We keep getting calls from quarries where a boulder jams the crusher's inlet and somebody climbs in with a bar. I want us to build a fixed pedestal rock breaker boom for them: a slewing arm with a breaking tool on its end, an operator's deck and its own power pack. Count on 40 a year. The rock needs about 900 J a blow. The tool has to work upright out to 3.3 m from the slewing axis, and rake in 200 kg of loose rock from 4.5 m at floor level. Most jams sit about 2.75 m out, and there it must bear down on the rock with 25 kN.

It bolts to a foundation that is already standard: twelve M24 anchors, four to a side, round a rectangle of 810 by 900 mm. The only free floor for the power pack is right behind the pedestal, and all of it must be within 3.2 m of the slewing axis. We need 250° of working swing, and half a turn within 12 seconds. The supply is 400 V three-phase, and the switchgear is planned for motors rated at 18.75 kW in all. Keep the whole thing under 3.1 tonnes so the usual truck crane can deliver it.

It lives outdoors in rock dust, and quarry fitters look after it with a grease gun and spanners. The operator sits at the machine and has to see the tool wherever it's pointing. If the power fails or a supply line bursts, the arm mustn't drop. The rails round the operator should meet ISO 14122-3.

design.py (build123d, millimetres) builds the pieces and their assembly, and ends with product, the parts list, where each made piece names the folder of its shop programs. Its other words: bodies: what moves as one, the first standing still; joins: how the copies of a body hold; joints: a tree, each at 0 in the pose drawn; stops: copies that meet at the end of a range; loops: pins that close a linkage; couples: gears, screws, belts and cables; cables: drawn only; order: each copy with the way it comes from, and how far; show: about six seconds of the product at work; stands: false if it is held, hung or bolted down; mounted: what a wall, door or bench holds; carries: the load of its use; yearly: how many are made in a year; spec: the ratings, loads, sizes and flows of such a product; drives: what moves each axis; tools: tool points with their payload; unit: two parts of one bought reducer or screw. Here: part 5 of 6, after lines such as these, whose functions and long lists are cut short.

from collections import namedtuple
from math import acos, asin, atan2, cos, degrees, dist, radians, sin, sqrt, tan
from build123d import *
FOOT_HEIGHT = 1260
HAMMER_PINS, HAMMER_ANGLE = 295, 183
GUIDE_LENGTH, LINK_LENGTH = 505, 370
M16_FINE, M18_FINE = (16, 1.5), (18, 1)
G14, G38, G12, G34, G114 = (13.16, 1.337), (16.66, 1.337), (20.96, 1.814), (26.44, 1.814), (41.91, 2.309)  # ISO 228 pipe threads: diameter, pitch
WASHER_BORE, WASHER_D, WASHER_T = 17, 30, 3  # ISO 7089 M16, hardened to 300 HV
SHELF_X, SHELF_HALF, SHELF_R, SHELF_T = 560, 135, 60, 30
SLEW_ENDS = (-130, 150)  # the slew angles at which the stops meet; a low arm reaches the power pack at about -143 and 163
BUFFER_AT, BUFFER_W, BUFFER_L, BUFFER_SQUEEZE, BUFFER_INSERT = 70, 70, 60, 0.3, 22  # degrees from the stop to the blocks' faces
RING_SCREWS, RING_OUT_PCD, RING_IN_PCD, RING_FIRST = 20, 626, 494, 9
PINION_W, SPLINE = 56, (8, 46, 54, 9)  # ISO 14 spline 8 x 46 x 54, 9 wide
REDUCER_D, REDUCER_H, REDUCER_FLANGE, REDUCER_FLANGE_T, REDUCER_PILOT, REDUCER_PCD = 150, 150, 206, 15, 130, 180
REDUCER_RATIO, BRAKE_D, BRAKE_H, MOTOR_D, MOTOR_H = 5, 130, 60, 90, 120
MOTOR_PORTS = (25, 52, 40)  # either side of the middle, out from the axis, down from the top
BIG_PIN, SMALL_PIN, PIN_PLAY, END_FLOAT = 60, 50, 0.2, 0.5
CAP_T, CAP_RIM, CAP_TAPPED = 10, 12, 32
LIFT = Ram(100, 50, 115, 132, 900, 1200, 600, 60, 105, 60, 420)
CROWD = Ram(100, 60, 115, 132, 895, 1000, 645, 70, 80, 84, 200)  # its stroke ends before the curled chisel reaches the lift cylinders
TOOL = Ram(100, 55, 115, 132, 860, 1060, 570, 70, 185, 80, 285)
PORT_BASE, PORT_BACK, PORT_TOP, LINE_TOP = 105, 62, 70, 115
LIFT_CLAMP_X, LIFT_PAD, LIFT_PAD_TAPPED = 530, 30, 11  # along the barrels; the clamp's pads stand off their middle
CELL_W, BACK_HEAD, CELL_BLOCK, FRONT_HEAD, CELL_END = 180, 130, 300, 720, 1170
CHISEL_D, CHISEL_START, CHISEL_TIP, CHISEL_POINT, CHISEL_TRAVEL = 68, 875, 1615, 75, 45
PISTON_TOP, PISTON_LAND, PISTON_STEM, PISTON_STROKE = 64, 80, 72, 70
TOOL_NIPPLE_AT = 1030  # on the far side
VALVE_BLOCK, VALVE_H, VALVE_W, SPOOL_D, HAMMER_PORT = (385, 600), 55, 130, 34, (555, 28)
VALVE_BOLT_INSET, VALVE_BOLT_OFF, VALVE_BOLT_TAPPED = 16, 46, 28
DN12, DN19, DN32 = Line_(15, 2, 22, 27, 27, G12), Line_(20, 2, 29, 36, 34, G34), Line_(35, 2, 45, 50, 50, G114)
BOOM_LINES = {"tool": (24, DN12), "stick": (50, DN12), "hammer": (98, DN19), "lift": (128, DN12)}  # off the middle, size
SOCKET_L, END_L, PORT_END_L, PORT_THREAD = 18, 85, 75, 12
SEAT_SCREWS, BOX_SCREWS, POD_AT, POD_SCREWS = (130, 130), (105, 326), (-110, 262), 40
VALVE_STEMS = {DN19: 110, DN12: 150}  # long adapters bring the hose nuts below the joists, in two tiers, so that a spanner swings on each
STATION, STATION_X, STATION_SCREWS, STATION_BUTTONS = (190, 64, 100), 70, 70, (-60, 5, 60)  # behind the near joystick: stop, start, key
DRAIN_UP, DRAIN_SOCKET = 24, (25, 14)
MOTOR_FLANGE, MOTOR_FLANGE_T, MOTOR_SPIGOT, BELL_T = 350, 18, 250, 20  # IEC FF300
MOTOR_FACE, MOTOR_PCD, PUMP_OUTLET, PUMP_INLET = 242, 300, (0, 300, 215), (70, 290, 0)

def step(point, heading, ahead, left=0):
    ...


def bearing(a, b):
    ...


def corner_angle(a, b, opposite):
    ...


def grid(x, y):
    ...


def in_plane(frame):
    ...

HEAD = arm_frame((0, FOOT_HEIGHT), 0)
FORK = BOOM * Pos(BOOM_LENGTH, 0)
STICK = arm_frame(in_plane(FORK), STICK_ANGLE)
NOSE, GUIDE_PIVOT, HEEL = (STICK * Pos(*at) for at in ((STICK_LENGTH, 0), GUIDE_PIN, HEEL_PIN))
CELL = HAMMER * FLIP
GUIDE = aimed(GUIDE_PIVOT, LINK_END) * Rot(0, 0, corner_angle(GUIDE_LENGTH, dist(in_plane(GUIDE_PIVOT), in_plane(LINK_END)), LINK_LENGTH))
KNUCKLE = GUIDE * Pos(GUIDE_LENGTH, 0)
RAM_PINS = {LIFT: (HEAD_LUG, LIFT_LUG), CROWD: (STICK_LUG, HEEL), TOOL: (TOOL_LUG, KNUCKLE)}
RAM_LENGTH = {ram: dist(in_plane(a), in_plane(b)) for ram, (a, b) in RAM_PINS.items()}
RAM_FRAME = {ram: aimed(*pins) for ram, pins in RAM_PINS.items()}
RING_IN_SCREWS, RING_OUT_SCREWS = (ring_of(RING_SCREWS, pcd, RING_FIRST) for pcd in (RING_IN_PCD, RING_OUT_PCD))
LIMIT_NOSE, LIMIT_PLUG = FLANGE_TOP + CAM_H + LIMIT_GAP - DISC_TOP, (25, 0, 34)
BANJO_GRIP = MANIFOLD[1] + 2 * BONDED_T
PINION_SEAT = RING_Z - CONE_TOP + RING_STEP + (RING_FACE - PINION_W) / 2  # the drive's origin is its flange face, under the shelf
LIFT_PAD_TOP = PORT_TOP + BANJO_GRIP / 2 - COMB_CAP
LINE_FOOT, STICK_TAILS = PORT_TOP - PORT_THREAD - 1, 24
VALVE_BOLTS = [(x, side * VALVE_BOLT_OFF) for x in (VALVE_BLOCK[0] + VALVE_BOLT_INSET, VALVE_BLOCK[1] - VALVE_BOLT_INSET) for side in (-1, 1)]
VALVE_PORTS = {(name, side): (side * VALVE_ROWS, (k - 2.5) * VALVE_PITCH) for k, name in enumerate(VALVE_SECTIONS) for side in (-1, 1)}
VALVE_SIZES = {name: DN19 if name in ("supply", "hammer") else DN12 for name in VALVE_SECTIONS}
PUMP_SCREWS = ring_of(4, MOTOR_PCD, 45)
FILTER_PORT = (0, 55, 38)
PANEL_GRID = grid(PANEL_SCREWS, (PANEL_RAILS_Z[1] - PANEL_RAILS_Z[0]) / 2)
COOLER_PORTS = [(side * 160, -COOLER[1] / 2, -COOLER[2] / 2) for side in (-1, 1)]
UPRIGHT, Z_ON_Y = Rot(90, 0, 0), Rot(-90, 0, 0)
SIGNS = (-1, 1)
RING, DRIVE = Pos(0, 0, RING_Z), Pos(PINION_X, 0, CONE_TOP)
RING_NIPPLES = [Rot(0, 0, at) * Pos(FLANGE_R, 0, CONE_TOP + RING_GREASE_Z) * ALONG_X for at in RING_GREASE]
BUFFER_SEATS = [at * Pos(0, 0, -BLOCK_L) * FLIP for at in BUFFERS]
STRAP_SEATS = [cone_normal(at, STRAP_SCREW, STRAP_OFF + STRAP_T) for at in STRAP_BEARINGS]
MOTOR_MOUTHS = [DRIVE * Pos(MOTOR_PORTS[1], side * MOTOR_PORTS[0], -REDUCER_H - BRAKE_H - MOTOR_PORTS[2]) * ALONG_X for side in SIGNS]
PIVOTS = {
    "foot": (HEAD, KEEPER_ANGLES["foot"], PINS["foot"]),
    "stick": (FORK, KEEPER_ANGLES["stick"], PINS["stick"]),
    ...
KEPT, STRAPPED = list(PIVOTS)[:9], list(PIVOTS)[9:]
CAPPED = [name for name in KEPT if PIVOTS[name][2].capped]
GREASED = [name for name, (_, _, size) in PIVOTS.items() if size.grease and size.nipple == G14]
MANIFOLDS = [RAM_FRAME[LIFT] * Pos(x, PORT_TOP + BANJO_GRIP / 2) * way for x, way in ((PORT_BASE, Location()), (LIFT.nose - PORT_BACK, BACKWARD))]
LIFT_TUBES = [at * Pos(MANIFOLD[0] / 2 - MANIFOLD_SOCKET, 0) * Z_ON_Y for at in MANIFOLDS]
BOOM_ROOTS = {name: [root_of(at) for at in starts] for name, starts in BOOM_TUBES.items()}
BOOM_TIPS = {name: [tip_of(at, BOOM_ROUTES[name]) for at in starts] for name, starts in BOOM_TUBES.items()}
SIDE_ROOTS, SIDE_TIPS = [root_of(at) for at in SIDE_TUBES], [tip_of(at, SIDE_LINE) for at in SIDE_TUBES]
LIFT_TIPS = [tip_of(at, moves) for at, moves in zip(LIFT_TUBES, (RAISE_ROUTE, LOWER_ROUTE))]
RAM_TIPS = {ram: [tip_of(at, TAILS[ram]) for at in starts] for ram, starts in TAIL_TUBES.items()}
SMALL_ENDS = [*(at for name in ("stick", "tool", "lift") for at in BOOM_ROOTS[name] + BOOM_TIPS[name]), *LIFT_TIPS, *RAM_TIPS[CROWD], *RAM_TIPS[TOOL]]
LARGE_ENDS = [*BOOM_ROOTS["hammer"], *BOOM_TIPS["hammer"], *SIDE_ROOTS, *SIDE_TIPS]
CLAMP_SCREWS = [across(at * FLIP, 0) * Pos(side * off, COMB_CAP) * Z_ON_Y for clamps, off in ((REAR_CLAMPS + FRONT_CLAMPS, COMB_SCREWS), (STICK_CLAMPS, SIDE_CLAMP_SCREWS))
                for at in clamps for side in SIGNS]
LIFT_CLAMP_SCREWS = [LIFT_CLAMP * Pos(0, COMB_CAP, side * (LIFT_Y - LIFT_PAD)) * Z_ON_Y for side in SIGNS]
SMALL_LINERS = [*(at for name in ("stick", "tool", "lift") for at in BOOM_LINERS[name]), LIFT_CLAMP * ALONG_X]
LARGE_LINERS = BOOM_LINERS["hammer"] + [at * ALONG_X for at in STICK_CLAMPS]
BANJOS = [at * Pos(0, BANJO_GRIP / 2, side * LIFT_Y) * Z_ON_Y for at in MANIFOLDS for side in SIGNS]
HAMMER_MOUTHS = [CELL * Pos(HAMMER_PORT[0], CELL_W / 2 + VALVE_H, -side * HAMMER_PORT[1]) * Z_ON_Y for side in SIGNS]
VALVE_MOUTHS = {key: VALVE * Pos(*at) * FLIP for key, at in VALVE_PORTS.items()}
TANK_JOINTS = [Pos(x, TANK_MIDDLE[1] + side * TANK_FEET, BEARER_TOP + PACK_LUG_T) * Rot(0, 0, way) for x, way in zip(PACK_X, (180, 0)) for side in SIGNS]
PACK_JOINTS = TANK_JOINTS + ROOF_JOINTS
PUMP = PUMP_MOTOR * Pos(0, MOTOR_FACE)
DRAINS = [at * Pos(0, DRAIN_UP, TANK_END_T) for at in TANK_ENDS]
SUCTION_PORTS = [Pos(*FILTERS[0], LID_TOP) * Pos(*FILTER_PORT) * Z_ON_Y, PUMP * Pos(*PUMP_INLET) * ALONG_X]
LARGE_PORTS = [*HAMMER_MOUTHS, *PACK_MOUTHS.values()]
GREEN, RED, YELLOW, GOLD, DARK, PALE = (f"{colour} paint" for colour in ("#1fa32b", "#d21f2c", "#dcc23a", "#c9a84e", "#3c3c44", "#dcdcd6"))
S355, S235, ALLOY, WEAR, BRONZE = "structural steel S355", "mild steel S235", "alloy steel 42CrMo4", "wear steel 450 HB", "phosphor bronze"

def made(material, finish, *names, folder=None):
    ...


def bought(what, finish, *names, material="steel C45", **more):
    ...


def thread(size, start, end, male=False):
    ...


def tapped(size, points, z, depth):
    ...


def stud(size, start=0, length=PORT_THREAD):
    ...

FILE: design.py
def cylinder_pieces(name, ram):
    valve = "piloted counterbalance valve set at 17 MPa" if ram == LIFT else "twin counterbalance valve"
    what = f"hydraulic cylinder {ram.bore}/{ram.rod} x {ram.stroke}, 21 MPa, cushioned, with {valve}"
    ports = [thread(G12, (x, PORT_TOP, 0), (x, LINE_FOOT, 0)) for x in (PORT_BASE, ram.nose - PORT_BACK)]
    ports += [thread(8, (LIFT_CLAMP_X, LIFT_PAD_TOP, z), (LIFT_CLAMP_X, LIFT_PAD_TOP - LIFT_PAD_TAPPED, z)) for z in (-LIFT_PAD, LIFT_PAD)]
    return {
        **bought(what, GREEN, f"{name} barrel", **({"threads": ports} if ram == LIFT else {})),
        **bought(what, GREEN, f"{name} gland", f"{name} rod eye"),
        **bought(what, "chrome", f"{name} rod"),
        **bought(what, "steel", f"{name} piston", material="ductile iron"),
        **bought(what, "black rubber", f"{name} rod seal", f"{name} wiper", f"{name} piston seal", material="TPU"),
        **bought(what, "dark grey plastic", f"{name} wear ring", material="PA6-GF30"),
        **bought(what, "bronze", f"{name} eye bush", material=BRONZE),
        **({} if ram == LIFT else bought(what, GREEN, f"{name} holding valve") | bought(what, "#cfc6a0 paint", f"{name} banjo", f"{name} rod feed", f"{name} base feed")),
    }


SLEW_RING = "four-point ball slewing ring 012.30.560, module 6, 112 teeth, shift +0.5, plain holes, sealed, two grease ports in the inner race's foot"
SLEW_DRIVE = "planetary slew reducer 5:1 with spring brake, crossover reliefs and hydraulic orbital motor 160 cm3"
BREAKER = "hydraulic hammer cell, 68 mm chisel, 1000 J at 480 blows a minute, on 60 L/min at 13 MPa"
DRIVER_UNIT, STOP_UNIT = "proportional valve driver 24 V 10 A, ten outputs, two cut-off relays, IP67", "control station 24 V 10 A, IP66: emergency stop with two NC contacts, start button and key switch"
MOTOR_UNIT, PUMP_UNIT = "induction motor IEC 180M B35, 400 V 18.5 kW, 1470 rpm", "hydraulic gear pump 45 cm3 with bell housing, relief valve and 10 um pressure filter"
SPLINE_END, MOTOR_PORT_Z = PINION_SEAT + PINION_W - END_FLOAT, -REDUCER_H - BRAKE_H - MOTOR_PORTS[2]
# Hexagon bolts are grade 10.9 and socket screws 12.9. Those without a lock washer or lock nut go in with threadlocker.
STANDARD = {
    "ISO4017 M8x16": ["Strap screw", "Earth screw"], "ISO4017 M8x20": ["Seat box screw", "Seat screw", "Panel screw", "Filter screw", "Hatch screw", "Hood screw"],
    "ISO4017 M8x30": ["Valve screw"], "ISO4017 M8x40": ["Clamp screw"], "ISO4017 M8x60": ["Lift clamp screw"],
    "ISO4017 M12x25": ["Keeper screw"], "ISO4017 M12x35": ["Motor screw", "Pack bolt"], "ISO4017 M12x80": ["Valve bolt"],
    "ISO4017 M16x35": ["Cap screw", "Pump screw"], "ISO4017 M16x45": ["Pin strap screw"], "ISO4017 M16x100": ["Deck bolt"],
    "ISO4017 M24x240": ["Cross bolt"],  # at this length it is sold with a plain shank, as ISO 4014
    "ISO4762 M6x12": ["Plate screw"], "ISO4762 M6x16": ["Driver screw"],
    "ISO4762 M12x35": ["Reducer screw"], "ISO4762 M12x100": ["Buffer screw"], "ISO4762 M16x60": ["Slide screw"], "ISO4762 M16x70": ["Deck screw"],
    "ISO4762 M16x100": ["Ring screw"], "ISO4762 M16x120": ["Disc screw"],  # at 110 kN: the ring's screws clamp 4.6 diameters, the disc's 6.3
    "ISO7089 M16": ["Ring washer"], "ISO4032 M16": ["Disc nut", "Deck bolt nut"],
    "ISO7040 M6": ["Driver nut"], "ISO7040 M8": ["Deck nut"], "ISO7040 M12": ["Pack nut"],
}
PIECES = {
    **made(S355, GREEN, "Base plate", "Cone half", "Top flange", "Shelf gusset", "Drive seat", "Slew stop", "Head disc", "Inner cheek", "Near cheek", "Far cheek", "Cheek band",
           "Cheek boss", "Head web", "Head rib", "Deck rib", "Head lug", "Head lug boss", "Middle boss", "Boom side", "Boom top", "Boom bottom", "Boom cap", "Top backing",
           "Bottom backing", "Foot baffle", "Knee baffle", "Lug baffle", "Lug bearer", "Boom end", "Foot boss", "Foot doubler", "Knee strap", "Front strap", "Fork cheek",
           "Saddle", "Lift lug", "Middle lug", "Stick lug", "Top lug boss", "Stick side", "Stick front", "Stick back", "Upper baffle", "Lower baffle", "Heel plate", "Hub pad",
           "Nose pad", "Hub boss", "Nose boss", "Heel boss", "Tool lug", "Guide boss", "Link bar", "Link web", "Link eye", "Seat ring", "Deck sleeve",
           "Stop slide", "Slide sleeve", "Buffer block", "Limit cam"),
    **made(S235, GREEN, "Pinion hood", "Pinion lid", "Stick tube", "Tool tube", "Hammer tube", "Lift tube", "Raise tube", "Lower tube", "Lift manifold", "Rear clamp base",
           "Rear clamp cap", "Front clamp base", "Front clamp cap", "Side clamp base", "Near beam", "Inner beam", "Outer beam", "Deck tie", "Deck joist", "Deck plate",
           "Rail post", "Near rail", "Far rail", "Wall rail", "Cab wall", "Console", "Console side", "Step hanger", "Step", "Seat box", "Skid rail", "Skid tie", "Pack post",
           "Tank bearer", "Eave rail", "Panel rail", "Gable", "Tank shell", "Tank end", "Tank lid", "Hatch cover", "Motor bed",
           "Hood foot", "Hood tube", "Lift clamp", "Rear rail", "Landing rail", "Grab rail", "Toe board", "Loom conduit", "Pack lug"),
    **made(S235, RED, "Guard half", "Guard floor", "Guard strap"),
    **made(S235, PALE, "Roof sheet"),
    **made(S235, GOLD, "Side tube", "Side clamp cap"),
    **made(S235, DARK, "Rating plate", "Hose hanger"),
    **made(WEAR, YELLOW, "Side plate"),
    **made(WEAR, GREEN, "Guide link"),
    **made(S355, YELLOW, "Side ear", "Side rim", "Side fin", "Side key", "Cross spacer"),
    **made(S355, GOLD, "Big keeper", "Small keeper", "Bolted keeper", "Big cap", "Small cap"),
    **made(S355, DARK, "Pin strap"),
    **made(S355, "#8a8a90 paint", "Strap cap", "Pinion cap", folder="small_cap"),
    **made(ALLOY, GOLD, "Foot pin", "Stick pin", "Lift base pin", "Lift rod pin", "Heel pin", "Top lug pin", "Link pin", "Hammer pin"),
    **made(ALLOY, "steel", "Pinion"),
    **made(BRONZE, "bronze", "Big bush", "Small bush"),
    **{name: {"bought": size} for size, names in STANDARD.items() for name in names},
    "Dome nut": {"bought": "DIN1587 M24", "finish": YELLOW},
    **bought("pin dust seal 60 x 68 x 4", "black rubber", "Big seal", material="rubber NBR"),
    **bought("pin dust seal 50 x 58 x 4", "black rubber", "Small seal", material="rubber NBR"),
    **bought("grease nipple DIN 71412 A R1/4", "zinc steel", "Grease nipple", "Ring nipple", "Tool nipple", "Hood nipple", threads=stud(G14, 0, 6.5)),
    **bought("grease nipple DIN 71412 A R3/8", "zinc steel", "Foot nipple", threads=stud(G38, 0, 6.5)),
    **bought("wedge-lock washer pair DIN 25201, 13 x 19.5", "zinc steel", "Keeper washer"),
    **bought("wedge-lock washer pair DIN 25201, 17 x 25.4", "zinc steel", "Cap washer", "Pin strap washer", "Deck washer"),
    **bought("wedge-lock washer pair DIN 25201, 25.3 x 39", YELLOW, "Cross washer"),
    **bought("pack of hardened shim washers 61 x 90, 4 x 0.5", "steel", "Big shim", material="spring steel"),
    **bought("pack of hardened shim washers 51 x 80, 4 x 0.5", "steel", "Small shim", material="spring steel"),
    **bought("pack of shim washers 17 x 40, 6 x 0.5", "zinc steel", "Deck shim"),
    **bought("rubber edge trim for 10 mm plate, cut to length", "black rubber", "Window trim", material="rubber NBR"),
    **bought("rubber edge trim for 30 mm plate, cut to length", "black rubber", "Disc trim", material="rubber NBR"),
    **bought("rubber sleeve 15 x 3", "black rubber", "Small liner", material="rubber NBR"),
    **bought("rubber sleeve 20 x 3", "black rubber", "Large liner", material="rubber NBR"),
    **bought("rubber blanking plug 30", "black rubber", "Key hole plug", material="rubber NBR"),
    **bought("rubber grommet 50 x 34, 5 mm panel", "black rubber", "Loom grommet", material="rubber NBR"),
    **bought("rubber grommet 16 x 8, 4 mm panel", "black rubber", "Seat grommet", material="rubber NBR"),
    **bought("rubber grommet 16 x 8, 15 mm panel", "black rubber", "Web grommet", material="rubber NBR"),
    **bought("rubber grommet 25 x 15, 5 mm panel", "black rubber", "Valve grommet", material="rubber NBR"),
    **bought("rubber insert for square tube 30 x 2, with a 16 hole", "black rubber", "Conduit bush", material="rubber NBR"),
    **bought("polyurethane block buffer 70 x 40 x 60, 60 Shore D, with M12 insert", "#c98a2b rubber", "Slew buffer", material="TPU", threads=tapped(12, [(0, 0)], 0, BUFFER_INSERT)),
    **bought("flat gasket 260 x 200 x 3, six holes", "black rubber", "Hatch gasket", material="rubber NBR"),
    **bought("copper cable lug 16 mm2 for an M8 screw", "tin", "Earth lug", material="copper"),
    **bought("weld socket M16 x 1.5", GREEN, "Drain socket", material=S235, threads=tapped(M16_FINE, [(0, 0)], 0, -DRAIN_SOCKET[1])),
    **bought("steel sealing washer G1/2 with bonded nitrile lip, 400 bar", "zinc steel", "Bonded seal"),
    **bought("banjo bolt DIN 7643 G1/2", "zinc steel", "Banjo bolt", threads=stud(G12, -BANJO_GRIP)),
    **bought("screw plug DIN 908 M16 x 1.5 with seal", "zinc steel", "Screw plug", threads=stud(M16_FINE)),
    **bought("cutting-ring union 15L, 25 MPa, with hose end DN12", "zinc steel", "Small union"),
    **bought("cutting-ring union 20S, 40 MPa, with hose end DN19", "zinc steel", "Large union"),
    **bought("stud adapter G1/2 to 15L with hose end DN12", "zinc steel", "Small adapter", threads=stud(G12)),
    **bought("stud adapter G3/4 to 20S with hose end DN19", "zinc steel", "Large adapter", threads=stud(G34)),
    **bought("extended stud adapter G1/2 to 15L, 150 stem, with hose end DN12", "zinc steel", "Small long adapter", threads=stud(G12)),
    **bought("extended stud adapter G3/4 to 20S, 110 stem, with hose end DN19", "zinc steel", "Large long adapter", threads=stud(G34)),
    **bought("stud adapter G1 1/4 with hose end DN32", "zinc steel", "Suction adapter", threads=stud(G114)),

    **bought(SLEW_RING, "steel", "Ring inner", "Ring outer", "Ring balls", material=ALLOY),
    **bought(SLEW_RING, "black rubber", "Ring seal", material="rubber NBR"),
    **bought(SLEW_DRIVE, DARK, "Reducer housing", "Slew brake", material="ductile iron"),
    **bought(SLEW_DRIVE, DARK, "Slew motor", material="ductile iron",
             threads=[thread(G12, (MOTOR_PORTS[1], y, MOTOR_PORT_Z), (MOTOR_PORTS[1] - PORT_THREAD - 2, y, MOTOR_PORT_Z)) for y in (-MOTOR_PORTS[0], MOTOR_PORTS[0])]),
    **bought(SLEW_DRIVE, "steel", "Reducer bearing", "Reducer sun", "Slew motor shaft", material=ALLOY),
    **bought(SLEW_DRIVE, "steel", "Reducer output", material=ALLOY, threads=tapped(16, [(0, 0)], SPLINE_END, -CAP_TAPPED)),
    **cylinder_pieces("Lift", LIFT), **cylinder_pieces("Stick", CROWD), **cylinder_pieces("Tool", TOOL),
    **bought(BREAKER, YELLOW, "Back head", material=ALLOY),
    **bought(BREAKER, YELLOW, "Front head", material=ALLOY, threads=tapped(G14, [(TOOL_NIPPLE_AT, 0)], -CELL_W / 2, PORT_THREAD)),
    **bought(BREAKER, YELLOW, "Hammer cylinder", material=ALLOY,
             threads=[thread(12, (x, CELL_W / 2, z), (x, CELL_W / 2 - VALVE_BOLT_TAPPED, z)) for x, z in VALVE_BOLTS]),
    **bought(BREAKER, YELLOW, "Hammer valve", material=ALLOY, threads=[
        thread(G34, (HAMMER_PORT[0], CELL_W / 2 + VALVE_H, z), (HAMMER_PORT[0], CELL_W / 2 + VALVE_H - PORT_THREAD - 2, z)) for z in (-HAMMER_PORT[1], HAMMER_PORT[1])]),
    **bought(BREAKER, "steel", "Hammer spool", "Seal sleeve", "Upper tool bush", "Lower tool bush", "Retainer pin", "Lock pin", "Tie rod", "Hammer piston", material=ALLOY),
    **bought(BREAKER, "black rubber", "Gas seal", "Step seal", "Stem seal", material="TPU"),
    **bought(BREAKER, "blackened steel", "Chisel", material=ALLOY),

    **bought("five-section pressure-compensated proportional valve 24 V, 80 L/min, slew spool 14 L/min, with 16 MPa relief and 21 MPa port reliefs, 17 MPa on the lift section", DARK, "Control valve",
             material="cast iron", grams=26000,
             threads=[t for (name, _), at in VALVE_PORTS.items() for t in tapped(VALVE_SIZES[name].thread, [at], 0, PORT_THREAD + 2)]),
    **bought("operator's seat with seat switch 24 V", "grey plastic", "Seat", material="PP", grams=11000, threads=tapped(8, grid(*SEAT_SCREWS), 0, 20)),
    **bought("two-axis joystick with thumb switch, 5 V", "black plastic", "Joystick", material="PA6-GF30", grams=1200, threads=tapped(8, [(-POD_SCREWS, 0), (POD_SCREWS, 0)], 0, 20)),
    **bought(DRIVER_UNIT, "aluminium", "Driver case", material="aluminium A380"),
    **bought(DRIVER_UNIT, "green plastic", "Driver board", material="FR4", grams=70),
    **bought(STOP_UNIT, "red plastic", "Stop button", material="PA6", grams=30),
    **bought(STOP_UNIT, "green plastic", "Start button", material="PA6", grams=25),
    **bought(STOP_UNIT, "black plastic", "Key switch", material="PA6", grams=60),
    **bought(STOP_UNIT, "#dcc23a plastic", "Control station", material="PC", grams=450, threads=tapped(8, [(-STATION_SCREWS, 0), (STATION_SCREWS, 0)], 0, 20)),
    **bought("inductive safety switch M18 x 1, flush, 8 mm range, two NO outputs, 24 V, IP67, with angled M12 plug", "brass", "Limit switch", material="brass C360", grams=90,
             threads=stud(M18_FINE, 0, -LIMIT_NOSE)),
    **bought(MOTOR_UNIT, "steel", "Motor rotor"),
    **bought(PUMP_UNIT, "steel", "Pump shaft", material=ALLOY),
    **bought("jaw coupling size 42, bores 48 and 25", "steel", "Coupling", material="cast iron"),
    **bought(MOTOR_UNIT, "#3d5a96 paint", "Pump motor", material="cast iron", grams=110000),
    **bought(PUMP_UNIT, DARK, "Pump", material="cast iron", grams=26000,
             threads=[thread(G34, PUMP_OUTLET, Vector(PUMP_OUTLET) - (0, 0, 20)), thread(G114, PUMP_INLET, Vector(PUMP_INLET) - (20, 0, 0)),
                      *(thread(16, (x, 0, z), (x, BELL_T, z)) for x, z in PUMP_SCREWS)]),
    **bought("tank-top suction strainer G1 1/4, 125 um, 100 L/min, with its gasket", DARK, "Suction strainer", material="aluminium A380", grams=2200,
             threads=[thread(G114, FILTER_PORT, Vector(FILTER_PORT) - (0, 20, 0))]),
    **bought("tank-top return filter G3/4, 10 um, 100 L/min, with its gasket", DARK, "Return filter", material="aluminium A380", grams=2200,
             threads=[thread(G34, FILTER_PORT, Vector(FILTER_PORT) - (0, 20, 0))]),
    **bought("filler breather G3/4, 10 um, with dipstick", "zinc steel", "Breather", grams=300, threads=stud(G34)),
    **bought("oil level and temperature switch G1/2, 24 V", "brass", "Level switch", material="brass C360", grams=300, threads=stud(G12)),
    **bought("starter cabinet 400 V 18.5 kW: isolator, fuses, contactor, overload relay, safety relay with monitored start, earth bar and fused 24 V DC 15 A power supply",
             PALE, "Starter cabinet", grams=24000, threads=[thread(8, (x, 0, z), (x, -20, z)) for x, z in PANEL_GRID]),
    **bought("oil cooler 6 kW with thermostat and fan 400 V 250 W", DARK, "Oil cooler", material="aluminium 3003-H14", grams=16000,
             threads=[*(thread(8, (x, 0, z), (x, -20, z)) for x, z in PANEL_GRID), *(thread(G34, at, Vector(at) + (0, 0, 20)) for at in COOLER_PORTS)]),
}

# ================================================================ Order of assembly
UP, DOWN, NEAR, FAR, AHEAD, BEHIND = [0, 0, 1], [0, 0, -1], [0, -1, 0], [0, 1, 0], [-1, 0, 0], [1, 0, 0]


def the(name, *numbers):
    return [f"{name}-{number}" for number in numbers or (1,)]


def every(name, count):
    return the(name, *range(1, count + 1))


def firsts(*names, number=1):
    return [f"{name}-{number}" for name in names]


def put(way, *lots, travel=450):
    """A step for each copy, or for each list of copies that go in together."""
    return [{"put": [lot] if isinstance(lot, str) else lot, "from": list(way), "travel": travel} for lot in lots]


def pair(*names, first=1):
    """The near copy of each from the near side, the far one from the far side."""
    return [step_ for name in names for step_ in put(NEAR, f"{name}-{first}") + put(FAR, f"{name}-{first + 1}")]


def fit(name, places, *numbers):
    """Copies that each go in along their own axis."""
    return [put(places[n - 1].z_axis.direction, f"{name}-{n}", travel=50)[0] for n in numbers or range(1, len(places) + 1)]


def group(name, way, steps, travel=450):
    return [{"group": name, "steps": steps}, *put(way, f"@{name}", travel=travel)]


def locked(way, name, *numbers):
    """Screws, each on its lock washer."""
    return put(way, the(f"{name} washer", *numbers), the(f"{name} screw", *numbers))


# Each clamped tube, with the caps of the clamps that it passes; then each tube's liners, in the same order.
REAR_CAPS, ALL_CAPS = every("Rear clamp cap", 2), every("Rear clamp cap", 2) + every("Front clamp cap", 2)
TUBE_CAPS = {f"{name} tube-{n}": caps for name, caps in (("Stick", REAR_CAPS), ("Tool", ALL_CAPS), ("Lift", REAR_CAPS)) for n in (1, 2)}
TUBE_CAPS |= {"Raise tube-1": the("Lift clamp"), **dict.fromkeys(every("Hammer tube", 2), ALL_CAPS)}
TUBE_CAPS |= {f"Side tube-{n}": the("Side clamp cap", 2 * n - 1, 2 * n) for n in (1, 2)}
LINER_COPIES = iter(every("Small liner", len(SMALL_LINERS)) + every("Large liner", len(LARGE_LINERS)))
TUBE_LINERS = {tube: [next(LINER_COPIES) for _ in caps] for tube, caps in TUBE_CAPS.items()}


def lined(tube, *path):
    """A tube gets its liners, and is laid in its clamps."""
    name = f"{tube.lower()} with liners"
    return [{"group": name, "steps": [*put(UP, tube), *({"put": [liner], "along": tube} for liner in TUBE_LINERS[tube])]}, {"put": [f"@{name}"], "path": list(path)}]


def copies_in(steps):
    return [copy for step_ in steps for copy in (copies_in(step_["steps"]) if "group" in step_ else step_["put"]) if copy[0] != "@"]


PIN_COPY = dict(zip(PIVOTS, firsts("Foot pin", "Stick pin", "Lift base pin", "Lift rod pin", "Top lug pin", "Heel pin") + the("Top lug pin", 2) + every("Link pin", 2) + every("Hammer pin", 2)))
KEEPER_COPY = dict(zip(KEPT, every("Big keeper", 2) + the("Bolted keeper") + every("Small keeper", 6)))
WELDED_PINS = [name for name in KEPT if not PIVOTS[name][2].bolted]
CAP_COPY = dict(zip(CAPPED, the("Big cap") + every("Small cap", 4)))


def pinned(name):
    """A pin goes in with its keeper welded on, or from the other side if the keeper is bolted on; then its screws and cap."""
    size = PIVOTS[name][2]
    this, other = (FAR, NEAR) if size.side > 0 else (NEAR, FAR)
    if size.bolted:
        steps = put(other, PIN_COPY[name]) + put(this, KEEPER_COPY[name]) + locked(this, "Keeper", KEPT.index(name) + 1, len(KEPT) + 1, len(KEPT) + 2)
    elif name in KEPT:
        steps = group(f"{name} pin", this, put(this, PIN_COPY[name], KEEPER_COPY[name])) + locked(this, "Keeper", KEPT.index(name) + 1)
    else:
        steps = put(this, PIN_COPY[name])
    if name in CAPPED:
        steps += put(other, CAP_COPY[name]) + locked(other, "Cap", CAPPED.index(name) + 1)
    return steps


def nipple(name):
    size = PIVOTS[name][2]
    return put(FAR if size.side > 0 else NEAR, the("Grease nipple", GREASED.index(name) + 1) if name in GREASED else the("Foot nipple"))


def barrel_of(name, *numbers):
    return [copy for part in ("barrel", "gland", "rod seal", "wiper", "eye bush") for copy in the(f"{name} {part}", *numbers)]


def rod_of(name, *numbers):
    return [copy for part in ("rod", "rod eye", "piston", "piston seal", "wear ring") for copy in the(f"{name} {part}", *numbers)] + the(f"{name} eye bush", *(n + len(numbers) for n in numbers))


def wound(*names):
    """Edge trim is pushed on along its edge."""
    return [{"put": the(name), "in_place": "wound"} for name in names]


def washers(lot):
    """The ring's washers: under the inner race's screws (0), the disc's screws (1) or their nuts (2)."""
    return the("Ring washer", *range(lot * RING_SCREWS + 1, (lot + 1) * RING_SCREWS + 1))


PEDESTAL = put(UP, *firsts("Base plate", "Cone half"), "Cone half-2", "Top flange-1", every("Buffer block", 2), "Limit cam-1") + put(BEHIND, "Drive seat-1", every("Shelf gusset", 2))
BUFFER_STEPS = [*put(UP, every("Slew buffer", 2)), *({"put": [f"Buffer screw-{n}"], "path": [list(at.z_axis.direction * 105), [0, 0, 450]]} for n, at in enumerate(BUFFER_SEATS, 1))]
STOP_STEPS = [*group("stop", UP, put(UP, "Stop slide-1", "Slew stop-1")), *put(UP, every("Slide sleeve", 2), every("Slide screw", 2))]
DRIVE_FAST = firsts("Reducer housing", "Slew brake", "Slew motor") + every("Reducer bearing", 2)
PINION, SLEW_ROTOR = firsts("Reducer output", "Pinion", "Pinion cap") + firsts("Cap washer", "Cap screw", number=6), firsts("Slew motor shaft", "Reducer sun")
DRIVE_STEPS = [
    {"put": DRIVE_FAST + SLEW_ROTOR + PINION[:1], "path": [[0, 0, -52], [28, 0, 0], [0, 0, -70], [450, 0, 0]]},
    *({"put": the("Reducer screw", *numbers), "path": [[0, 0, -180], [0, side * 450, 0]]} for numbers, side in (((1, 2, 3), 1), ((4, 5, 6), -1))),
    *put(UP, *PINION[1:]), *fit("Small adapter", MOTOR_MOUTHS),
]
HOOD_STEPS = put(UP, "Pinion hood-1", "Pinion lid-1") + put(BEHIND, "Hood foot-1", "Hood tube-1", "Hood nipple-1")
OVER_THE_SHELF = [k for k, (x, y) in enumerate(RING_OUT_SCREWS, 1) if x > 0 and abs(y) < SHELF_HALF + WASHER_D]
CLEAR_OF_IT = [k for k in range(1, RING_SCREWS + 1) if k not in OVER_THE_SHELF]
DISC_FIXING = [  # the nuts over the shelf are slid in from the side on a spanner, and their screws are run into them
    *(step_ for k in OVER_THE_SHELF for step_ in put(step((0, 0), 60 if RING_OUT_SCREWS[k - 1][1] > 0 else -60, 1) + (0,), washers(2)[k - 1], f"Disc nut-{k}", travel=200)),
    *put(UP, washers(1), every("Disc screw", RING_SCREWS)),
    *({"put": [copy], "path": [[0, 0, -30], [*RING_OUT_SCREWS[k - 1], 0]]} for k in CLEAR_OF_IT for copy in (washers(2)[k - 1], f"Disc nut-{k}")),
]
GUARDS = [put(UP, f"Guard half-{n}") + put(DOWN, f"Guard floor-{n}", the("Guard strap", *straps)) for n, straps in ((1, (1, 2, 3)), (2, (4, 5)))]
HEAD_STEPS = [
    *put(UP, "Head disc-1", "Head web-1"), *put(DOWN, "Seat ring-1", the("Slew stop", 2, 3)), *pair("Inner cheek", "Cheek band"), *put(NEAR, "Near cheek-1"), *put(FAR, "Far cheek-1"), *pair("Cheek boss"),
    *put(NEAR, every("Head rib", 2)), *put(FAR, every("Deck rib", 2)), *put(UP, "Head lug-2"), *put(NEAR, "Middle boss-1"), *put(UP, the("Head lug", 1, 3)), *pair("Head lug boss"),
    *put(NEAR, "Rating plate-1", every("Plate screw", 2)), *put(BEHIND, every("Web grommet", 2)), *put(UP, every("Key hole plug", 2), every("Limit switch", 2)), *wound("Disc trim"),
]
LIFT_TOP = RAM_FRAME[LIFT].y_axis.direction
LIFT_STEPS = [
    *put(UP, barrel_of("Lift", 1) + [copy for copy in rod_of("Lift", 1, 2) if copy[-1] in "13"]), *put(LIFT_TOP, the("Bonded seal", 5, 8), "Lift clamp-2"),
    *group("raise line", LIFT_TOP, put(UP, "Lift manifold-1") + put(LIFT_TUBES[0].x_axis.direction, "Raise tube-1") + put(FAR, "Screw plug-1")
           + [{"put": TUBE_LINERS["Raise tube-1"], "along": "Raise tube-1"}]),
    *put(LIFT_TOP, "Bonded seal-1"), *fit("Banjo bolt", BANJOS, 1),
    *put(FAR, "Bonded seal-6", barrel_of("Lift", 2) + [copy for copy in rod_of("Lift", 1, 2) if copy[-1] in "24"]), *put(LIFT_TOP, "Bonded seal-7"),
    *group("lower line", LIFT_TOP, put(UP, "Lift manifold-2") + put(LIFT_TUBES[1].x_axis.direction, "Lower tube-1") + put(NEAR, "Screw plug-2")),
    *put(LIFT_TOP, the("Bonded seal", 2, 3, 4)), *fit("Banjo bolt", BANJOS, 2, 3, 4), *put(LIFT_TOP, "Lift clamp-1"), *fit("Lift clamp screw", LIFT_CLAMP_SCREWS),
    *fit("Small union", SMALL_ENDS, 13, 14),
]
BOOM_STEPS = [  # each box is welded inside before its last plate closes it
    *put(UP, "Boom top-1"), *put(DOWN, every("Top backing", 2)), *pair("Boom side"),
    *put(DOWN, every("Lug bearer", 2), firsts("Foot baffle", "Knee baffle", "Lug baffle", "Boom end"), every("Bottom backing", 2), "Boom bottom-1"), *put(NEAR, "Boom cap-1", "Foot boss-1"),
    *pair("Foot doubler", "Knee strap", "Front strap", "Fork cheek"), *put(DOWN, "Saddle-1", "Middle lug-1"), *put(NEAR, "Middle boss-2"), *put(DOWN, every("Lift lug", 2)),
    *put(UP, every("Stick lug", 2), every("Rear clamp base", 2) + every("Front clamp base", 2)), *pair("Top lug boss", "Big bush", "Big seal", "Big shim"),
    *(step_ for name in ("Tool", "Stick", "Hammer", "Lift") for tube in every(f"{name} tube", 2) for step_ in lined(tube, [0, 0, 450])),
    *put(UP, ALL_CAPS), *fit("Clamp screw", CLAMP_SCREWS, *range(1, 9)), *fit("Small union", SMALL_ENDS, *range(1, 13)), *fit("Large union", LARGE_ENDS, 1, 2, 3, 4),
]
STICK_STEPS = [
    *put(UP, "Stick back-1"), *pair("Stick side"), *put(AHEAD, firsts("Upper baffle", "Lower baffle")), *put(STICK.x_axis.direction, "Stick front-1", travel=1700),
    *put(NEAR, "Hub boss-1", every("Nose boss", 2)),
    *pair("Heel plate", "Hub pad", "Nose pad", "Heel boss"), *put(AHEAD, every("Tool lug", 2)), *pair("Top lug boss", "Big bush", "Big seal", "Big shim", first=3),
    *pair("Small bush", "Small seal", "Small shim"), *pair("Small bush", "Small seal", "Small shim", first=3),
    *(step_ for way, side, clamps in ((NEAR, 1, (1, 2)), (FAR, 2, (3, 4)))
      for step_ in put(way, the("Side clamp base", *clamps)) + lined(f"Side tube-{side}", [450 * v for v in way]) + put(way, the("Side clamp cap", *clamps))),
    *fit("Clamp screw", CLAMP_SCREWS, *range(9, 17)), *fit("Large union", LARGE_ENDS, 5, 6, 7, 8),
]
CROWD_BARREL, TOOL_BARREL = (barrel_of(name) + firsts(f"{name} holding valve", f"{name} banjo", f"{name} rod feed") + every(f"{name} base feed", 2) for name in ("Stick", "Tool"))
LINK_STEPS = [
    *put(UP, "Link bar-2"), *put(NEAR, "Link web-1", "Link bar-1", "Nose boss-3"), *pair("Link eye"), *pair("Small bush", "Small seal", "Small shim", first=5), *pair("Small bush", "Small seal", "Small shim", first=7),
]
GUIDES = [put(UP, f"Guide link-{n}") + put(NEAR, the("Guide boss", n, n + 2)) for n in (1, 2)]
BREAKER_BODY = firsts("Back head", "Hammer cylinder", "Front head", "Hammer valve", "Hammer spool", "Seal sleeve", "Gas seal", "Step seal", "Stem seal", "Upper tool bush",
                      "Lower tool bush", "Retainer pin", "Lock pin") + every("Tie rod", 4)
SIDES = [put(way, *firsts("Side plate", "Side ear", "Side rim", number=n), the("Side fin", 2 * n - 1, 2 * n)) + put(back, f"Side key-{n}")
         for n, way, back in ((1, NEAR, FAR), (2, FAR, NEAR))]
HAMMER_STEPS = [
    *put(UP, BREAKER_BODY + firsts("Hammer piston", "Chisel")), *put(CELL.y_axis.direction, every("Valve bolt", 4), travel=100),
    *group("near side", NEAR, SIDES[0]), *put(FAR, every("Cross spacer", 4)), *group("far side", FAR, SIDES[1]),
    *put(FAR, every("Cross washer", 4), every("Cross bolt", 4)), *put(NEAR, the("Cross washer", 5, 6, 7, 8), every("Dome nut", 4)), *fit("Large adapter", LARGE_PORTS, 1, 2),
    *put(FAR, "Tool nipple-1"),
]
HAMMER_PIN_STEPS = pinned("nose") + pinned("link end") + put(NEAR, "Pin strap-1", every("Strap cap", 2)) + locked(NEAR, "Pin strap", 1, 2) + nipple("nose") + nipple("link end")

DECK_STEPS = [
    *put(UP, "Inner beam-1"), *put(FAR, the("Deck sleeve", 2, 3, 4)), *put(UP, every("Deck joist", 4), "Outer beam-1", every("Deck tie", 2), "Near beam-1"), *put(NEAR, "Deck sleeve-1"),
    *put(UP, "Deck plate-1", "Cab wall-1", every("Rail post", 8), "Toe board-1", "Rear rail-2", firsts("Near rail", "Far rail", "Wall rail"), firsts("Rear rail", "Landing rail"),
         "Console-1", "Console side-1", "Grab rail-1"),
    *put(DOWN, every("Hose hanger", 2), "Loom conduit-1", "Step hanger-1", "Step-2", "Step-1"), *put(UP, "Loom grommet-1", every("Valve grommet", 2), travel=50),
    *put(AHEAD, "Conduit bush-1", travel=50), *put(BEHIND, "Conduit bush-2", travel=50),
]
UNDER_THE_DECK = [[0, 0, -80], [0, 400, 0], [0, 0, -100], [0, 600, 0]]
DECK_FIXING = [  # the shims are made up to the gaps between the welded deck and the cheeks
    *put(UP, "Deck shim-1", travel=100), {"put": the("Deck shim", 2, 3, 4), "path": UNDER_THE_DECK},
    *put(NEAR, "Deck washer-1", "Deck bolt-1"), *({"put": [copy], "path": [[0, 35, 0], [0, 0, 900]]} for copy in ("Deck washer-5", "Deck bolt nut-1")),
    *({"put": lot, "path": [[0, 100, 0], *UNDER_THE_DECK]} for lot in (the("Deck washer", 2, 3, 4), every("Deck screw", 3))),
]
SEAT_STEPS = [
    *put(UP, "Seat box-1", "Seat grommet-1"), *put(DOWN, firsts("Driver case", "Driver board"), every("Driver screw", 2)),
    *put(UP, every("Driver nut", 2), "Seat-1", every("Joystick", 2), firsts("Control station", "Stop button", "Start button", "Key switch")), *put(DOWN, every("Seat screw", 10)),
]
CONTROL_STEPS = [
    *put(BEHIND, "Control valve-1"), *put(UP, every("Valve screw", 4)), *put(DOWN, every("Deck nut", 4), every("Large long adapter", 4), every("Small long adapter", 8)),
    {"group": "seat", "steps": SEAT_STEPS}, {"put": ["@seat"], "path": [[0, 0, 10], [-50, 0, 0], [0, 0, 700]]}, *put(UP, every("Seat box screw", 4)), *put(DOWN, the("Deck nut", 5, 6, 7, 8)),
]
ON_THE_TANK, ON_THE_ROOF = range(1, len(TANK_JOINTS) + 1), range(len(TANK_JOINTS) + 1, len(PACK_JOINTS) + 1)
BEARER_LUGS, POST_LUGS, TANK_LUGS, ROOF_LUGS = (the("Pack lug", *(first + n for n in numbers)) for first in (0, len(PACK_JOINTS)) for numbers in (ON_THE_TANK, ON_THE_ROOF))
# The pack's frame, its tank and its roof are three weldments. Each is painted, and the tank is cleaned inside, before anything is fitted.
FRAME_STEPS = [
    *put(UP, "Skid rail-1", every("Skid tie", 4), "Skid rail-2", "Motor bed-1", every("Pack post", 6), every("Tank bearer", 2), BEARER_LUGS, POST_LUGS),
    *put(FAR, every("Panel rail", 4), travel=100),
]
ROOF_STEPS = [*put(UP, "Gable-2"), *put(DOWN, every("Eave rail", 2), ROOF_LUGS), *put(UP, the("Gable", 1, 3), *every("Roof sheet", 2))]
TANK_STEPS = [
    *put(UP, "Tank shell-1", every("Tank end", 2)), *fit("Drain socket", DRAINS), *put(DOWN, TANK_LUGS),
    *put(UP, "Tank lid-1", firsts("Suction strainer", "Return filter"), every("Filter screw", 4), firsts("Breather", "Level switch"), "Hatch gasket-1", "Hatch cover-1", every("Hatch screw", 6)),
    *fit("Screw plug", MANIFOLDS + DRAINS, 3, 4), *fit("Suction adapter", SUCTION_PORTS, 1), *fit("Large adapter", LARGE_PORTS, 3),
]
PUMP_STEPS = [
    *put(UP, firsts("Pump motor", "Motor rotor")), *put(FAR, "Coupling-1", firsts("Pump", "Pump shaft")),
    *({"put": the("Pump screw", *numbers), "path": [[0, -38, 0], [side * 450, 0, 0]]} for numbers, side in (((1, 4), 1), ((2, 3), -1))),
    *fit("Suction adapter", SUCTION_PORTS, 2), *fit("Large adapter", LARGE_PORTS, 4),
]
PACK_STEPS = [
    *FRAME_STEPS, *group("pump set", NEAR, PUMP_STEPS, 1400), *put(UP, every("Motor screw", 4), "Earth lug-1", "Earth screw-1", travel=45),
    *group("tank", UP, TANK_STEPS, 1200), *put(UP, the("Pack bolt", *ON_THE_TANK), travel=50), *put(DOWN, the("Pack nut", *ON_THE_TANK), travel=50),
    *put(UP, firsts("Starter cabinet", "Oil cooler")), *put(FAR, every("Panel screw", 8), travel=50), *fit("Large adapter", LARGE_PORTS, 5, 6),
    *group("roof", UP, ROOF_STEPS), *put(DOWN, the("Pack bolt", *ON_THE_ROOF), travel=50), *put(UP, the("Pack nut", *ON_THE_ROOF), travel=30),
]
ORDER = [
    *PEDESTAL, *BUFFER_STEPS, *wound("Window trim"), *fit("Ring nipple", RING_NIPPLES),
    *put(UP, firsts("Ring inner", "Ring outer", "Ring balls") + every("Ring seal", 2), washers(0), every("Ring screw", RING_SCREWS)), *STOP_STEPS, *DRIVE_STEPS,
    *group("head", UP, HEAD_STEPS), *DISC_FIXING,
    *group("hood", BEHIND, HOOD_STEPS), *put(UP, every("Hood screw", 2)),
    *group("far guard", FAR, GUARDS[0]), *group("near guard", NEAR, GUARDS[1]), *fit("Strap screw", STRAP_SEATS),
    *group("lift cylinders", RAM_FRAME[LIFT].x_axis.direction, LIFT_STEPS), *pinned("lift base"),
    *group("boom", UP, BOOM_STEPS), *pinned("foot"), *pinned("lift rod"),
    *group("stick", AHEAD, STICK_STEPS), *pinned("stick"), *nipple("stick"),
    *put(UP, CROWD_BARREL + rod_of("Stick", 1)), *pinned("stick base"), *pinned("heel"), *nipple("stick base"),
    *put(AHEAD, TOOL_BARREL + rod_of("Tool", 1)), *pinned("tool base"), *nipple("tool base"), *fit("Small union", SMALL_ENDS, 15, 16, 17, 18),
    *group("tool link", AHEAD, LINK_STEPS), *group("near guide", NEAR, GUIDES[0]), *group("far guide", FAR, GUIDES[1]), *pinned("guide"), *pinned("knuckle"), *nipple("guide"), *nipple("knuckle"),
    *group("hammer", BEHIND, HAMMER_STEPS), *HAMMER_PIN_STEPS,
    *group("deck", BEHIND, DECK_STEPS, 800), *DECK_FIXING, *nipple("foot"), *CONTROL_STEPS,
    *group("power pack", BEHIND, PACK_STEPS),
]


def pins_of(*names):
    return [copy for name in names for copy in copies_in(pinned(name) + (nipple(name) if PIVOTS[name][2].grease else []))]


BODIES = {
    "frame": copies_in(PEDESTAL),
    "head": the("Ring outer") + copies_in(HEAD_STEPS + DISC_FIXING + DECK_STEPS + DECK_FIXING + CONTROL_STEPS) + pins_of("foot", "lift base"),
    "pinion": PINION,
    "slew rotor": SLEW_ROTOR,
    "pump rotor": firsts("Motor rotor", "Coupling", "Pump shaft"),
    "boom": copies_in(BOOM_STEPS) + pins_of("stick", "lift rod", "stick base"),
    "stick": copies_in(STICK_STEPS) + pins_of("heel", "tool base"),
    "guide": copies_in(GUIDES[0] + GUIDES[1]) + pins_of("guide", "knuckle"),
    "link": copies_in(LINK_STEPS),
    "hammer": [copy for copy in copies_in(HAMMER_STEPS + HAMMER_PIN_STEPS) if copy not in firsts("Hammer piston", "Chisel")],
    "piston": the("Hammer piston"),
    "chisel": the("Chisel"),
    "lift barrels": [copy for copy in copies_in(LIFT_STEPS) if copy not in rod_of("Lift", 1, 2)],
    "lift rods": rod_of("Lift", 1, 2),
    "stick barrel": CROWD_BARREL + the("Small union", 15, 16),
    "stick rod": rod_of("Stick", 1),
    "tool barrel": TOOL_BARREL + the("Small union", 17, 18),
    "tool rod": rod_of("Tool", 1),
}


# ================================================================ Joins. Welds are MAG fillets; where a boss ends flush the weld fills its bevel, and is dressed flat.
def joined(kind, host, *others):
    return [[other, host, kind] for other in others]


def welded(host, *others):
    return joined("weld", host, *others)


def in_turn(kind, ones, others):
    return [[one, other, kind] for one, other in zip(ones, others, strict=True)]


def side_welds(n):
    """The welds that the near side (1) and the far side (2) have alike."""
    on = lambda *names: firsts(*names, number=n)
    outer, lug = ("Near cheek-1", 1) if n == 1 else ("Far cheek-1", 3)
    return [
        *welded(*on("Cone half"), *firsts("Base plate", "Top flange")), *welded(*on("Shelf gusset"), *firsts("Top flange", "Drive seat"), "Cone half-2"),
        *welded(*on("Inner cheek"), *firsts("Head disc", "Head web"), *on("Cheek band", "Cheek boss"), f"Head lug-{lug}"),
        *welded(outer, "Head disc-1", *on("Cheek band", "Cheek boss"), *every("Head rib" if n == 1 else "Deck rib", 2)),
        *welded("Head disc-1", *on("Head rib", "Deck rib"), f"Head lug-{lug}"), *welded(f"Head lug-{lug}", *on("Head lug boss")),
        *welded(*on("Boom side"), *firsts("Boom top", "Boom bottom", "Boom cap", "Foot baffle", "Knee baffle", "Lug baffle", "Boom end", "Foot boss"), *every("Lug bearer", 2),
                *on("Top backing", "Bottom backing", "Foot doubler", "Knee strap", "Front strap", "Fork cheek")),
        *welded(*on("Foot doubler"), "Foot boss-1"), *welded(*on("Lift lug"), "Saddle-1"),
        *welded(*on("Stick lug"), "Boom top-1", *on("Top lug boss")), *welded("Boom top-1", *on("Rear clamp base", "Front clamp base", "Lug bearer")),
        *welded(*on("Stick side"), *firsts("Stick front", "Stick back", "Upper baffle", "Lower baffle", "Hub boss"), *every("Nose boss", 2), *on("Heel plate", "Nose pad"),
                *the("Side clamp base", 2 * n - 1, 2 * n)),
        *welded(*on("Heel plate", "Hub pad", "Heel boss"), "Hub boss-1"), *welded(*on("Nose pad"), *every("Nose boss", 2)),
        *welded(*on("Tool lug"), "Stick front-1", f"Top lug boss-{n + 2}"), *welded(*on("Guide link"), *the("Guide boss", n, n + 2)),
        *welded(*on("Link bar", "Link eye"), "Link web-1", "Nose boss-3"),
        *welded(*on("Side plate", "Side ear", "Side rim", "Side key"), *the("Side fin", 2 * n - 1, 2 * n)),
        *welded(*on("Skid rail"), *every("Skid tie", 4), *the("Pack post", 3 * n - 2, 3 * n - 1, 3 * n)), *welded(*on("Tank bearer"), *BEARER_LUGS[2 * n - 2:2 * n], *the("Pack post", 3 * n - 2, 3 * n - 1)),
        *welded(*on("Eave rail"), *ROOF_LUGS[3 * n - 3:3 * n], *every("Gable", 3)), *welded(*on("Roof sheet"), *the("Gable", n, n + 1)),
        *welded(f"Pack post-{3 * n - 1}", *the("Panel rail", 1, 2)), *welded(f"Pack post-{3 * n}", *the("Panel rail", 3, 4)), *welded(*on("Tank end"), *firsts("Tank shell", "Tank lid"), *on("Drain socket")),
    ]


JOINS = [
    *side_welds(1), *side_welds(2), *welded("Cone half-1", "Cone half-2"), *welded("Top flange-1", *firsts("Drive seat", "Limit cam"), *every("Buffer block", 2)),
    *welded(*firsts("Stop slide", "Slew stop")), *welded(*firsts("Pinion hood", "Pinion lid", "Hood foot", "Hood tube")),
    *welded("Guard half-1", "Guard floor-1", *the("Guard strap", 1, 2, 3)), *welded("Guard half-2", "Guard floor-2", *the("Guard strap", 4, 5)),
    *welded("Head disc-1", "Head web-1", "Seat ring-1", *the("Slew stop", 2, 3)), *welded("Head lug-2", *firsts("Head disc", "Head web", "Middle boss")),
    *welded("Boom cap-1", *firsts("Boom top", "Boom bottom")), *welded("Saddle-1", "Boom bottom-1", "Middle lug-1"), *welded("Middle lug-1", "Middle boss-2"), *welded("Stick front-1", "Stick back-1"),
    *([KEEPER_COPY[name], PIN_COPY[name], "weld"] for name in WELDED_PINS), *joined("press", "Head disc-1", *every("Key hole plug", 2)),
    *(join for tube, liners in TUBE_LINERS.items() for join in joined("press", tube, *liners) + in_turn("clamp", liners, TUBE_CAPS[tube])),
    *in_turn("press", every("Big bush", 4), the("Foot boss", 1, 1) + the("Hub boss", 1, 1)), *in_turn("press", every("Big seal", 4), every("Big bush", 4)),
    *in_turn("press", every("Small bush", 8), the("Nose boss", 1, 1, 2, 2) + every("Link eye", 2) + the("Nose boss", 3, 3)), *in_turn("press", every("Small seal", 8), every("Small bush", 8)),
    *in_turn("braze", firsts("Raise tube", "Lower tube"), every("Lift manifold", 2)),
    *in_turn("crimp", every("Small union", 18), [copy for name in ("Stick", "Tool", "Lift") for copy in the(f"{name} tube", 1, 2, 1, 2)]
             + firsts("Raise tube", "Lower tube") + every("Stick base feed", 2) + every("Tool base feed", 2)),
    *in_turn("crimp", every("Large union", 8), the("Hammer tube", 1, 2, 1, 2) + the("Side tube", 1, 2, 1, 2)),
    *(join for beam in firsts("Inner beam", "Outer beam") for join in welded(beam, *every("Deck joist", 4), "Deck plate-1")),
    *(join for beam in firsts("Inner beam", "Near beam") for join in welded(beam, *every("Deck tie", 2))),
    *welded("Deck plate-1", *firsts("Near beam", "Cab wall", "Console", "Console side", "Toe board"), *every("Deck joist", 4), *every("Rail post", 8)),
    *in_turn("weld", every("Hose hanger", 2), firsts("Inner beam", "Deck tie")), *welded("Loom conduit-1", *the("Deck joist", 2, 3)),
    *joined("press", "Loom conduit-1", *every("Conduit bush", 2)),
    *welded("Near beam-1", "Deck sleeve-1"), *welded("Inner beam-1", *the("Deck sleeve", 2, 3, 4)), *welded("Rear rail-1", *firsts("Wall rail", "Far rail")),
    *welded("Rear rail-2", *the("Rail post", 5, 7)), *welded(*firsts("Landing rail", "Near rail", "Cab wall")), *welded("Grab rail-1", "Console side-1", "Rail post-8"),
    *welded("Near rail-1", *the("Rail post", 1, 2, 3)), *welded("Far rail-1", *the("Rail post", 4, 5)), *welded("Wall rail-1", *the("Rail post", 6, 7), "Cab wall-1"),
    *welded("Console-1", *firsts("Cab wall", "Console side")), *welded("Step hanger-1", "Outer beam-1", *every("Step", 2)),
    *joined("press", "Front head-1", *firsts("Upper tool bush", "Lower tool bush", "Lock pin")),
    *joined("press", "Coupling-1", *firsts("Motor rotor", "Pump shaft")),  # two keyed hubs with set screws, which part at the spider
    *welded("Motor bed-1", *the("Skid tie", 2, 3)), *welded("Tank shell-1", "Tank lid-1", *TANK_LUGS), *in_turn("weld", POST_LUGS, every("Pack post", 6)),
]


# ================================================================ Motion
def apart(a, b):
    return dist(in_plane(a), in_plane(b))


def swing(pivot, ram):
    """How far a cylinder opens the angle at a pivot, closed and at full stroke."""
    a, b = (apart(pivot, pin_) for pin_ in RAM_PINS[ram])
    return [corner_angle(a, b, length) - corner_angle(a, b, RAM_LENGTH[ram]) for length in (ram.closed, ram.closed + ram.stroke)]


def tilt_at(guide_swing):
    """The hammer's turn on the stick when the tool cylinder has swung the guide links so far."""
    knuckle = GUIDE * Rot(0, 0, -guide_swing) * Pos(GUIDE_LENGTH, 0)
    heading = bearing(in_plane(NOSE), in_plane(knuckle)) - corner_angle(apart(NOSE, knuckle), HAMMER_PINS, LINK_LENGTH)
    return (heading - HAMMER_ANGLE - 90 + 180) % 360 - 180


def whole(ends):
    return sorted(int(end) for end in ends)


def hinge(name, on, at, moves=None, **more):
    return {"name": name, "type": "hinge", "on": on, "moves": moves or name, "at": list(at.position), "axis": list(at.z_axis.direction), **more}


def slide(name, on, at, ends, **more):
    return {"name": name, "type": "slide", "on": on, "moves": name, "at": list(at.position), "axis": list(at.x_axis.direction), "range": list(ends), **more}


def stroke(ram):
    return ram.closed - RAM_LENGTH[ram], ram.closed + ram.stroke - RAM_LENGTH[ram]


def loop(one, other, at):
    return {"between": [one, other], "at": list(at.position), "axis": [0, 1, 0]}


BOOM_RANGE, STICK_RANGE = whole(swing(HEAD, LIFT)), whole(-angle for angle in swing(FORK, CROWD))
TILT_RANGE = whole(tilt_at(angle) for angle in swing(GUIDE_PIVOT, TOOL))
RAM_BODIES = {LIFT: ("lift barrels", "lift rods", "head", "boom", "Lift"), CROWD: ("stick barrel", "stick rod", "boom", "stick", "Stick"), TOOL: ("tool barrel", "tool rod", "stick", "guide", "Tool")}
# The limit switches stop the slew short of the power pack, by two channels; the buffered stops, 5 degrees further on, back them up.
JOINTS = [  # "after" is how far the operator first lifts the parked arm, to clear the floor and the power pack
    hinge("slew", "frame", RING, "head", range=list(SLEW_ENDS), after={"boom": 45}),
    hinge("boom", "head", HEAD, range=BOOM_RANGE),
    hinge("stick", "boom", FORK, range=STICK_RANGE, after={"boom": 25}),
    hinge("tilt", "stick", NOSE, "hammer", range=TILT_RANGE, after={"boom": 40}),
    hinge("guide", "stick", GUIDE_PIVOT), hinge("link", "guide", KNUCKLE), hinge("pinion", "frame", DRIVE), hinge("slew rotor", "frame", DRIVE),
    hinge("pump rotor", "frame", PUMP * Z_ON_Y),
    *(joint for ram, (barrel, rod_, base, _, _) in RAM_BODIES.items() for joint in (hinge(barrel, base, RAM_FRAME[ram]), slide(rod_, barrel, RAM_FRAME[ram], stroke(ram)))),
    slide("piston", "hammer", CELL, (-PISTON_STROKE, 0), holds_by="load"),
    slide("chisel", "hammer", CELL, (0, CHISEL_TRAVEL), holds_by="load"),
]
STOPS = [
    *({"joint": "slew", "at": end, "between": ["Slew stop-1", other]} for end, other in zip(SLEW_ENDS, the("Slew stop", 2, 3))),
    *({"joint": rod_, "at": end, "between": firsts(f"{name} piston", f"{name} {part}")} for ram, (_, rod_, _, _, name) in RAM_BODIES.items() for end, part in zip(stroke(ram), ("barrel", "gland"))),
    {"joint": "piston", "at": -PISTON_STROKE, "between": firsts("Hammer piston", "Seal sleeve")}, {"joint": "piston", "at": 0, "between": firsts("Hammer piston", "Chisel")},
    {"joint": "chisel", "at": 0, "between": firsts("Chisel", "Upper tool bush")}, {"joint": "chisel", "at": CHISEL_TRAVEL, "between": firsts("Chisel", "Retainer pin")},
]
BLOW = [{"move": {"piston": -PISTON_STROKE}, "seconds": 0.1}, {"move": {"piston": 0, "chisel": CHISEL_TRAVEL}, "seconds": 0.1}, {"move": {"chisel": 0}, "seconds": 0.1}]


# ================================================================ Hoses and cables
def leaving(body, frame, length):
    return [body, list((frame * Pos(0, 0, length)).position), list(frame.z_axis.direction)]


def entering(body, frame, length):
    return [*leaving(body, frame, length)[:2], list(-frame.z_axis.direction)]


def hanging(body, points, side=1):
    """Points of a free loop; those of the near side are mirrored for the far one by side = -1."""
    return [[body, [x, side * y, z]] for x, y, z in points]


def laid(body, corners, radius):
    """A line that is laid in straights: the start and the end of the bend at each inner corner."""
    corners, points = [Vector(at) for at in corners], []
    for a, b, c in zip(corners, corners[1:], corners[2:]):
        before, after = (b - a).normalized(), (c - b).normalized()
        leg = radius * tan(radians(before.get_angle(after) / 2))
        points += [[body, list(b - before * leg), list(before)], [body, list(b + after * leg), list(after)]]
    return points


def line(d, finish, *runs):
    return {"d": d, "finish": finish, "through": [point for run in runs for point in (run if isinstance(run[0], list) else [run])]}


BLACK, GREY = "black rubber", "#77777c rubber"
HOSE_BEND, LOOM_BEND, LEAD_BEND, HOSE_WRAP, RISER_X = 130, 50, 25, 8, 225
HOSE_DIPS, HOSE_LAYERS = (260, 200), (805, 836, 867)  # the corners under the hoses' ends at the valve; the layers in the hangers
# Off the middle under the deck, where they leave a lane over each rear screw of the disc; off the middle in the arch; where it turns in under the deck.
RISERS = {"lift": (104, 104, 520), "hammer": (76, 76, 555), "stick": (25, 42, 590), "tool": (0, 15, 625)}
LIMIT_LANE, LIMIT_TURN = 116, -30  # of the limit switches' leads
FOOT_ARCH, ARCH_CROWN = ((255, 1140), (325, 1320), (290, 1480)), (140, -40)  # long enough for the boom right down; the crown is counted from each union
# In the cone, on the way from the axis into the coil: bearing, share of the coil's radius, height.
COIL_LEAD, COIL_POINTS = ((66, 0.17, 590), (97, 0.6, 505), (134, 0.89, 415), (180, 1, 365)), 14
LIFT_LOOPS = (
    ((-760, -140, 1805), (-900, -145, 1765), (-1015, -150, 1700), (-1052, -150, 1610), (-1000, -150, 1530), (-900, -150, 1512), (-775, -150, 1570), (-655, -150, 1625), (-570, -145, 1560)),
    ((-770, 140, 1810), (-950, 150, 1790), (-1150, 160, 1775), (-1275, 165, 1705), (-1235, 165, 1598), (-1100, 160, 1622), (-975, 150, 1648), (-890, 142, 1595)),
)
STICK_LOOP = ((-730, -45, 2280), (-810, -35, 2315), (-895, -26, 2278))
TOOL_LOOP = ((-2060, -68, 1885), (-2125, -155, 1815), (-2140, -185, 1600), (-2190, -190, 1420), (-2296, -190, 1355), (-2413, -185, 1432), (-2480, -170, 1570), (-2570, -130, 1705))
HAMMER_LOOP = ((-2040, -135, 1860), (-2075, -165, 1755), (-2035, -165, 1570), (-2000, -160, 1425), (-2090, -155, 1335), (-2220, -150, 1385), (-2310, -145, 1505), (-2420, -130, 1560))
HAMMER_ARCHES = (
    ((-2460, -128, 745), (-2360, -120, 665), (-2234, -100, 671), (-2117, -80, 775), (-2030, -65, 890), (-1935, -55, 925), (-1835, -45, 855), (-1780, -35, 725), (-1835, -30, 600)),
    ((-2460, 128, 745), (-2340, 105, 665), (-2230, 70, 700), (-2140, 50, 790), (-2010, 40, 885), (-1875, 40, 825), (-1815, 35, 695), (-1870, 30, 570)),
)
FLOOR_RUN = ((600, 70, 130), (740, -40, 45), (930, -30, 20), (1160, 160, 20), (1330, 620, 20), (1560, 860, 40))


def from_the_valve(name, k):
    """A hose's start at its long adapter, and its first two corners."""
    start = leaving("head", VALVE_MOUTHS[name, SIGNS[k]], VALVE_STEMS[VALVE_SIZES[name]] + PORT_END_L)
    x, y, z = start[1]
    return start, [(x, y, z), (x, y, z - HOSE_DIPS[k])]


def feed_hose(name, k):
    """From the valve, under the deck, up behind the boom's foot and over to its tube. The two that share the middle lane rise one behind the other."""
    side, (under, off, turn_x), z = SIGNS[k], RISERS[name], HOSE_LAYERS[k + 1]
    start, corners = from_the_valve(name, k)
    rise_x = RISER_X + (0 if under else z - HOSE_LAYERS[1])
    corners += [(turn_x, start[1][1], z), (turn_x, side * under, z), (rise_x, side * under, z), (rise_x, side * under, FOOT_HEIGHT)]
    root = BOOM_ROOTS[name][k].position
    lanes = (side * off, side * off, (side * off + root.Y) / 2, root.Y)
    arch = hanging("head", [(a, lane, b) for (a, b), lane in zip([*FOOT_ARCH, (root.X + END_L + ARCH_CROWN[0], root.Z + ARCH_CROWN[1])], lanes)])
    return line(BOOM_LINES[name][1].hose, BLACK, start, laid("head", corners, HOSE_BEND), arch, entering("boom", BOOM_ROOTS[name][k], END_L))


def arm_hoses(k):
    """The near (0) or the far (1) hose of each pair."""
    side = -SIGNS[k]
    tip = lambda name: leaving("boom", BOOM_TIPS[name][k], END_L)
    return [
        line(DN12.hose, BLACK, tip("lift"), hanging("boom", LIFT_LOOPS[k][:4]), hanging("lift barrels", LIFT_LOOPS[k][4:]), entering("lift barrels", LIFT_TIPS[k], END_L)),
        line(DN12.hose, BLACK, tip("stick"), hanging("boom", STICK_LOOP, side), entering("stick barrel", RAM_TIPS[CROWD][k], END_L)),
        line(DN12.hose, BLACK, tip("tool"), hanging("boom", TOOL_LOOP[:4], side), hanging("stick", TOOL_LOOP[4:], side), entering("tool barrel", RAM_TIPS[TOOL][k], END_L)),
        line(DN19.hose, BLACK, tip("hammer"), hanging("boom", HAMMER_LOOP[:4], side), hanging("stick", HAMMER_LOOP[4:], side), entering("stick", SIDE_ROOTS[k], END_L)),
        line(DN19.hose + HOSE_WRAP, GREY, leaving("stick", SIDE_TIPS[k], END_L), hanging("stick", HAMMER_ARCHES[k][:4]), hanging("hammer", HAMMER_ARCHES[k][4:]),
             entering("hammer", HAMMER_MOUTHS[k], PORT_END_L)),
    ]
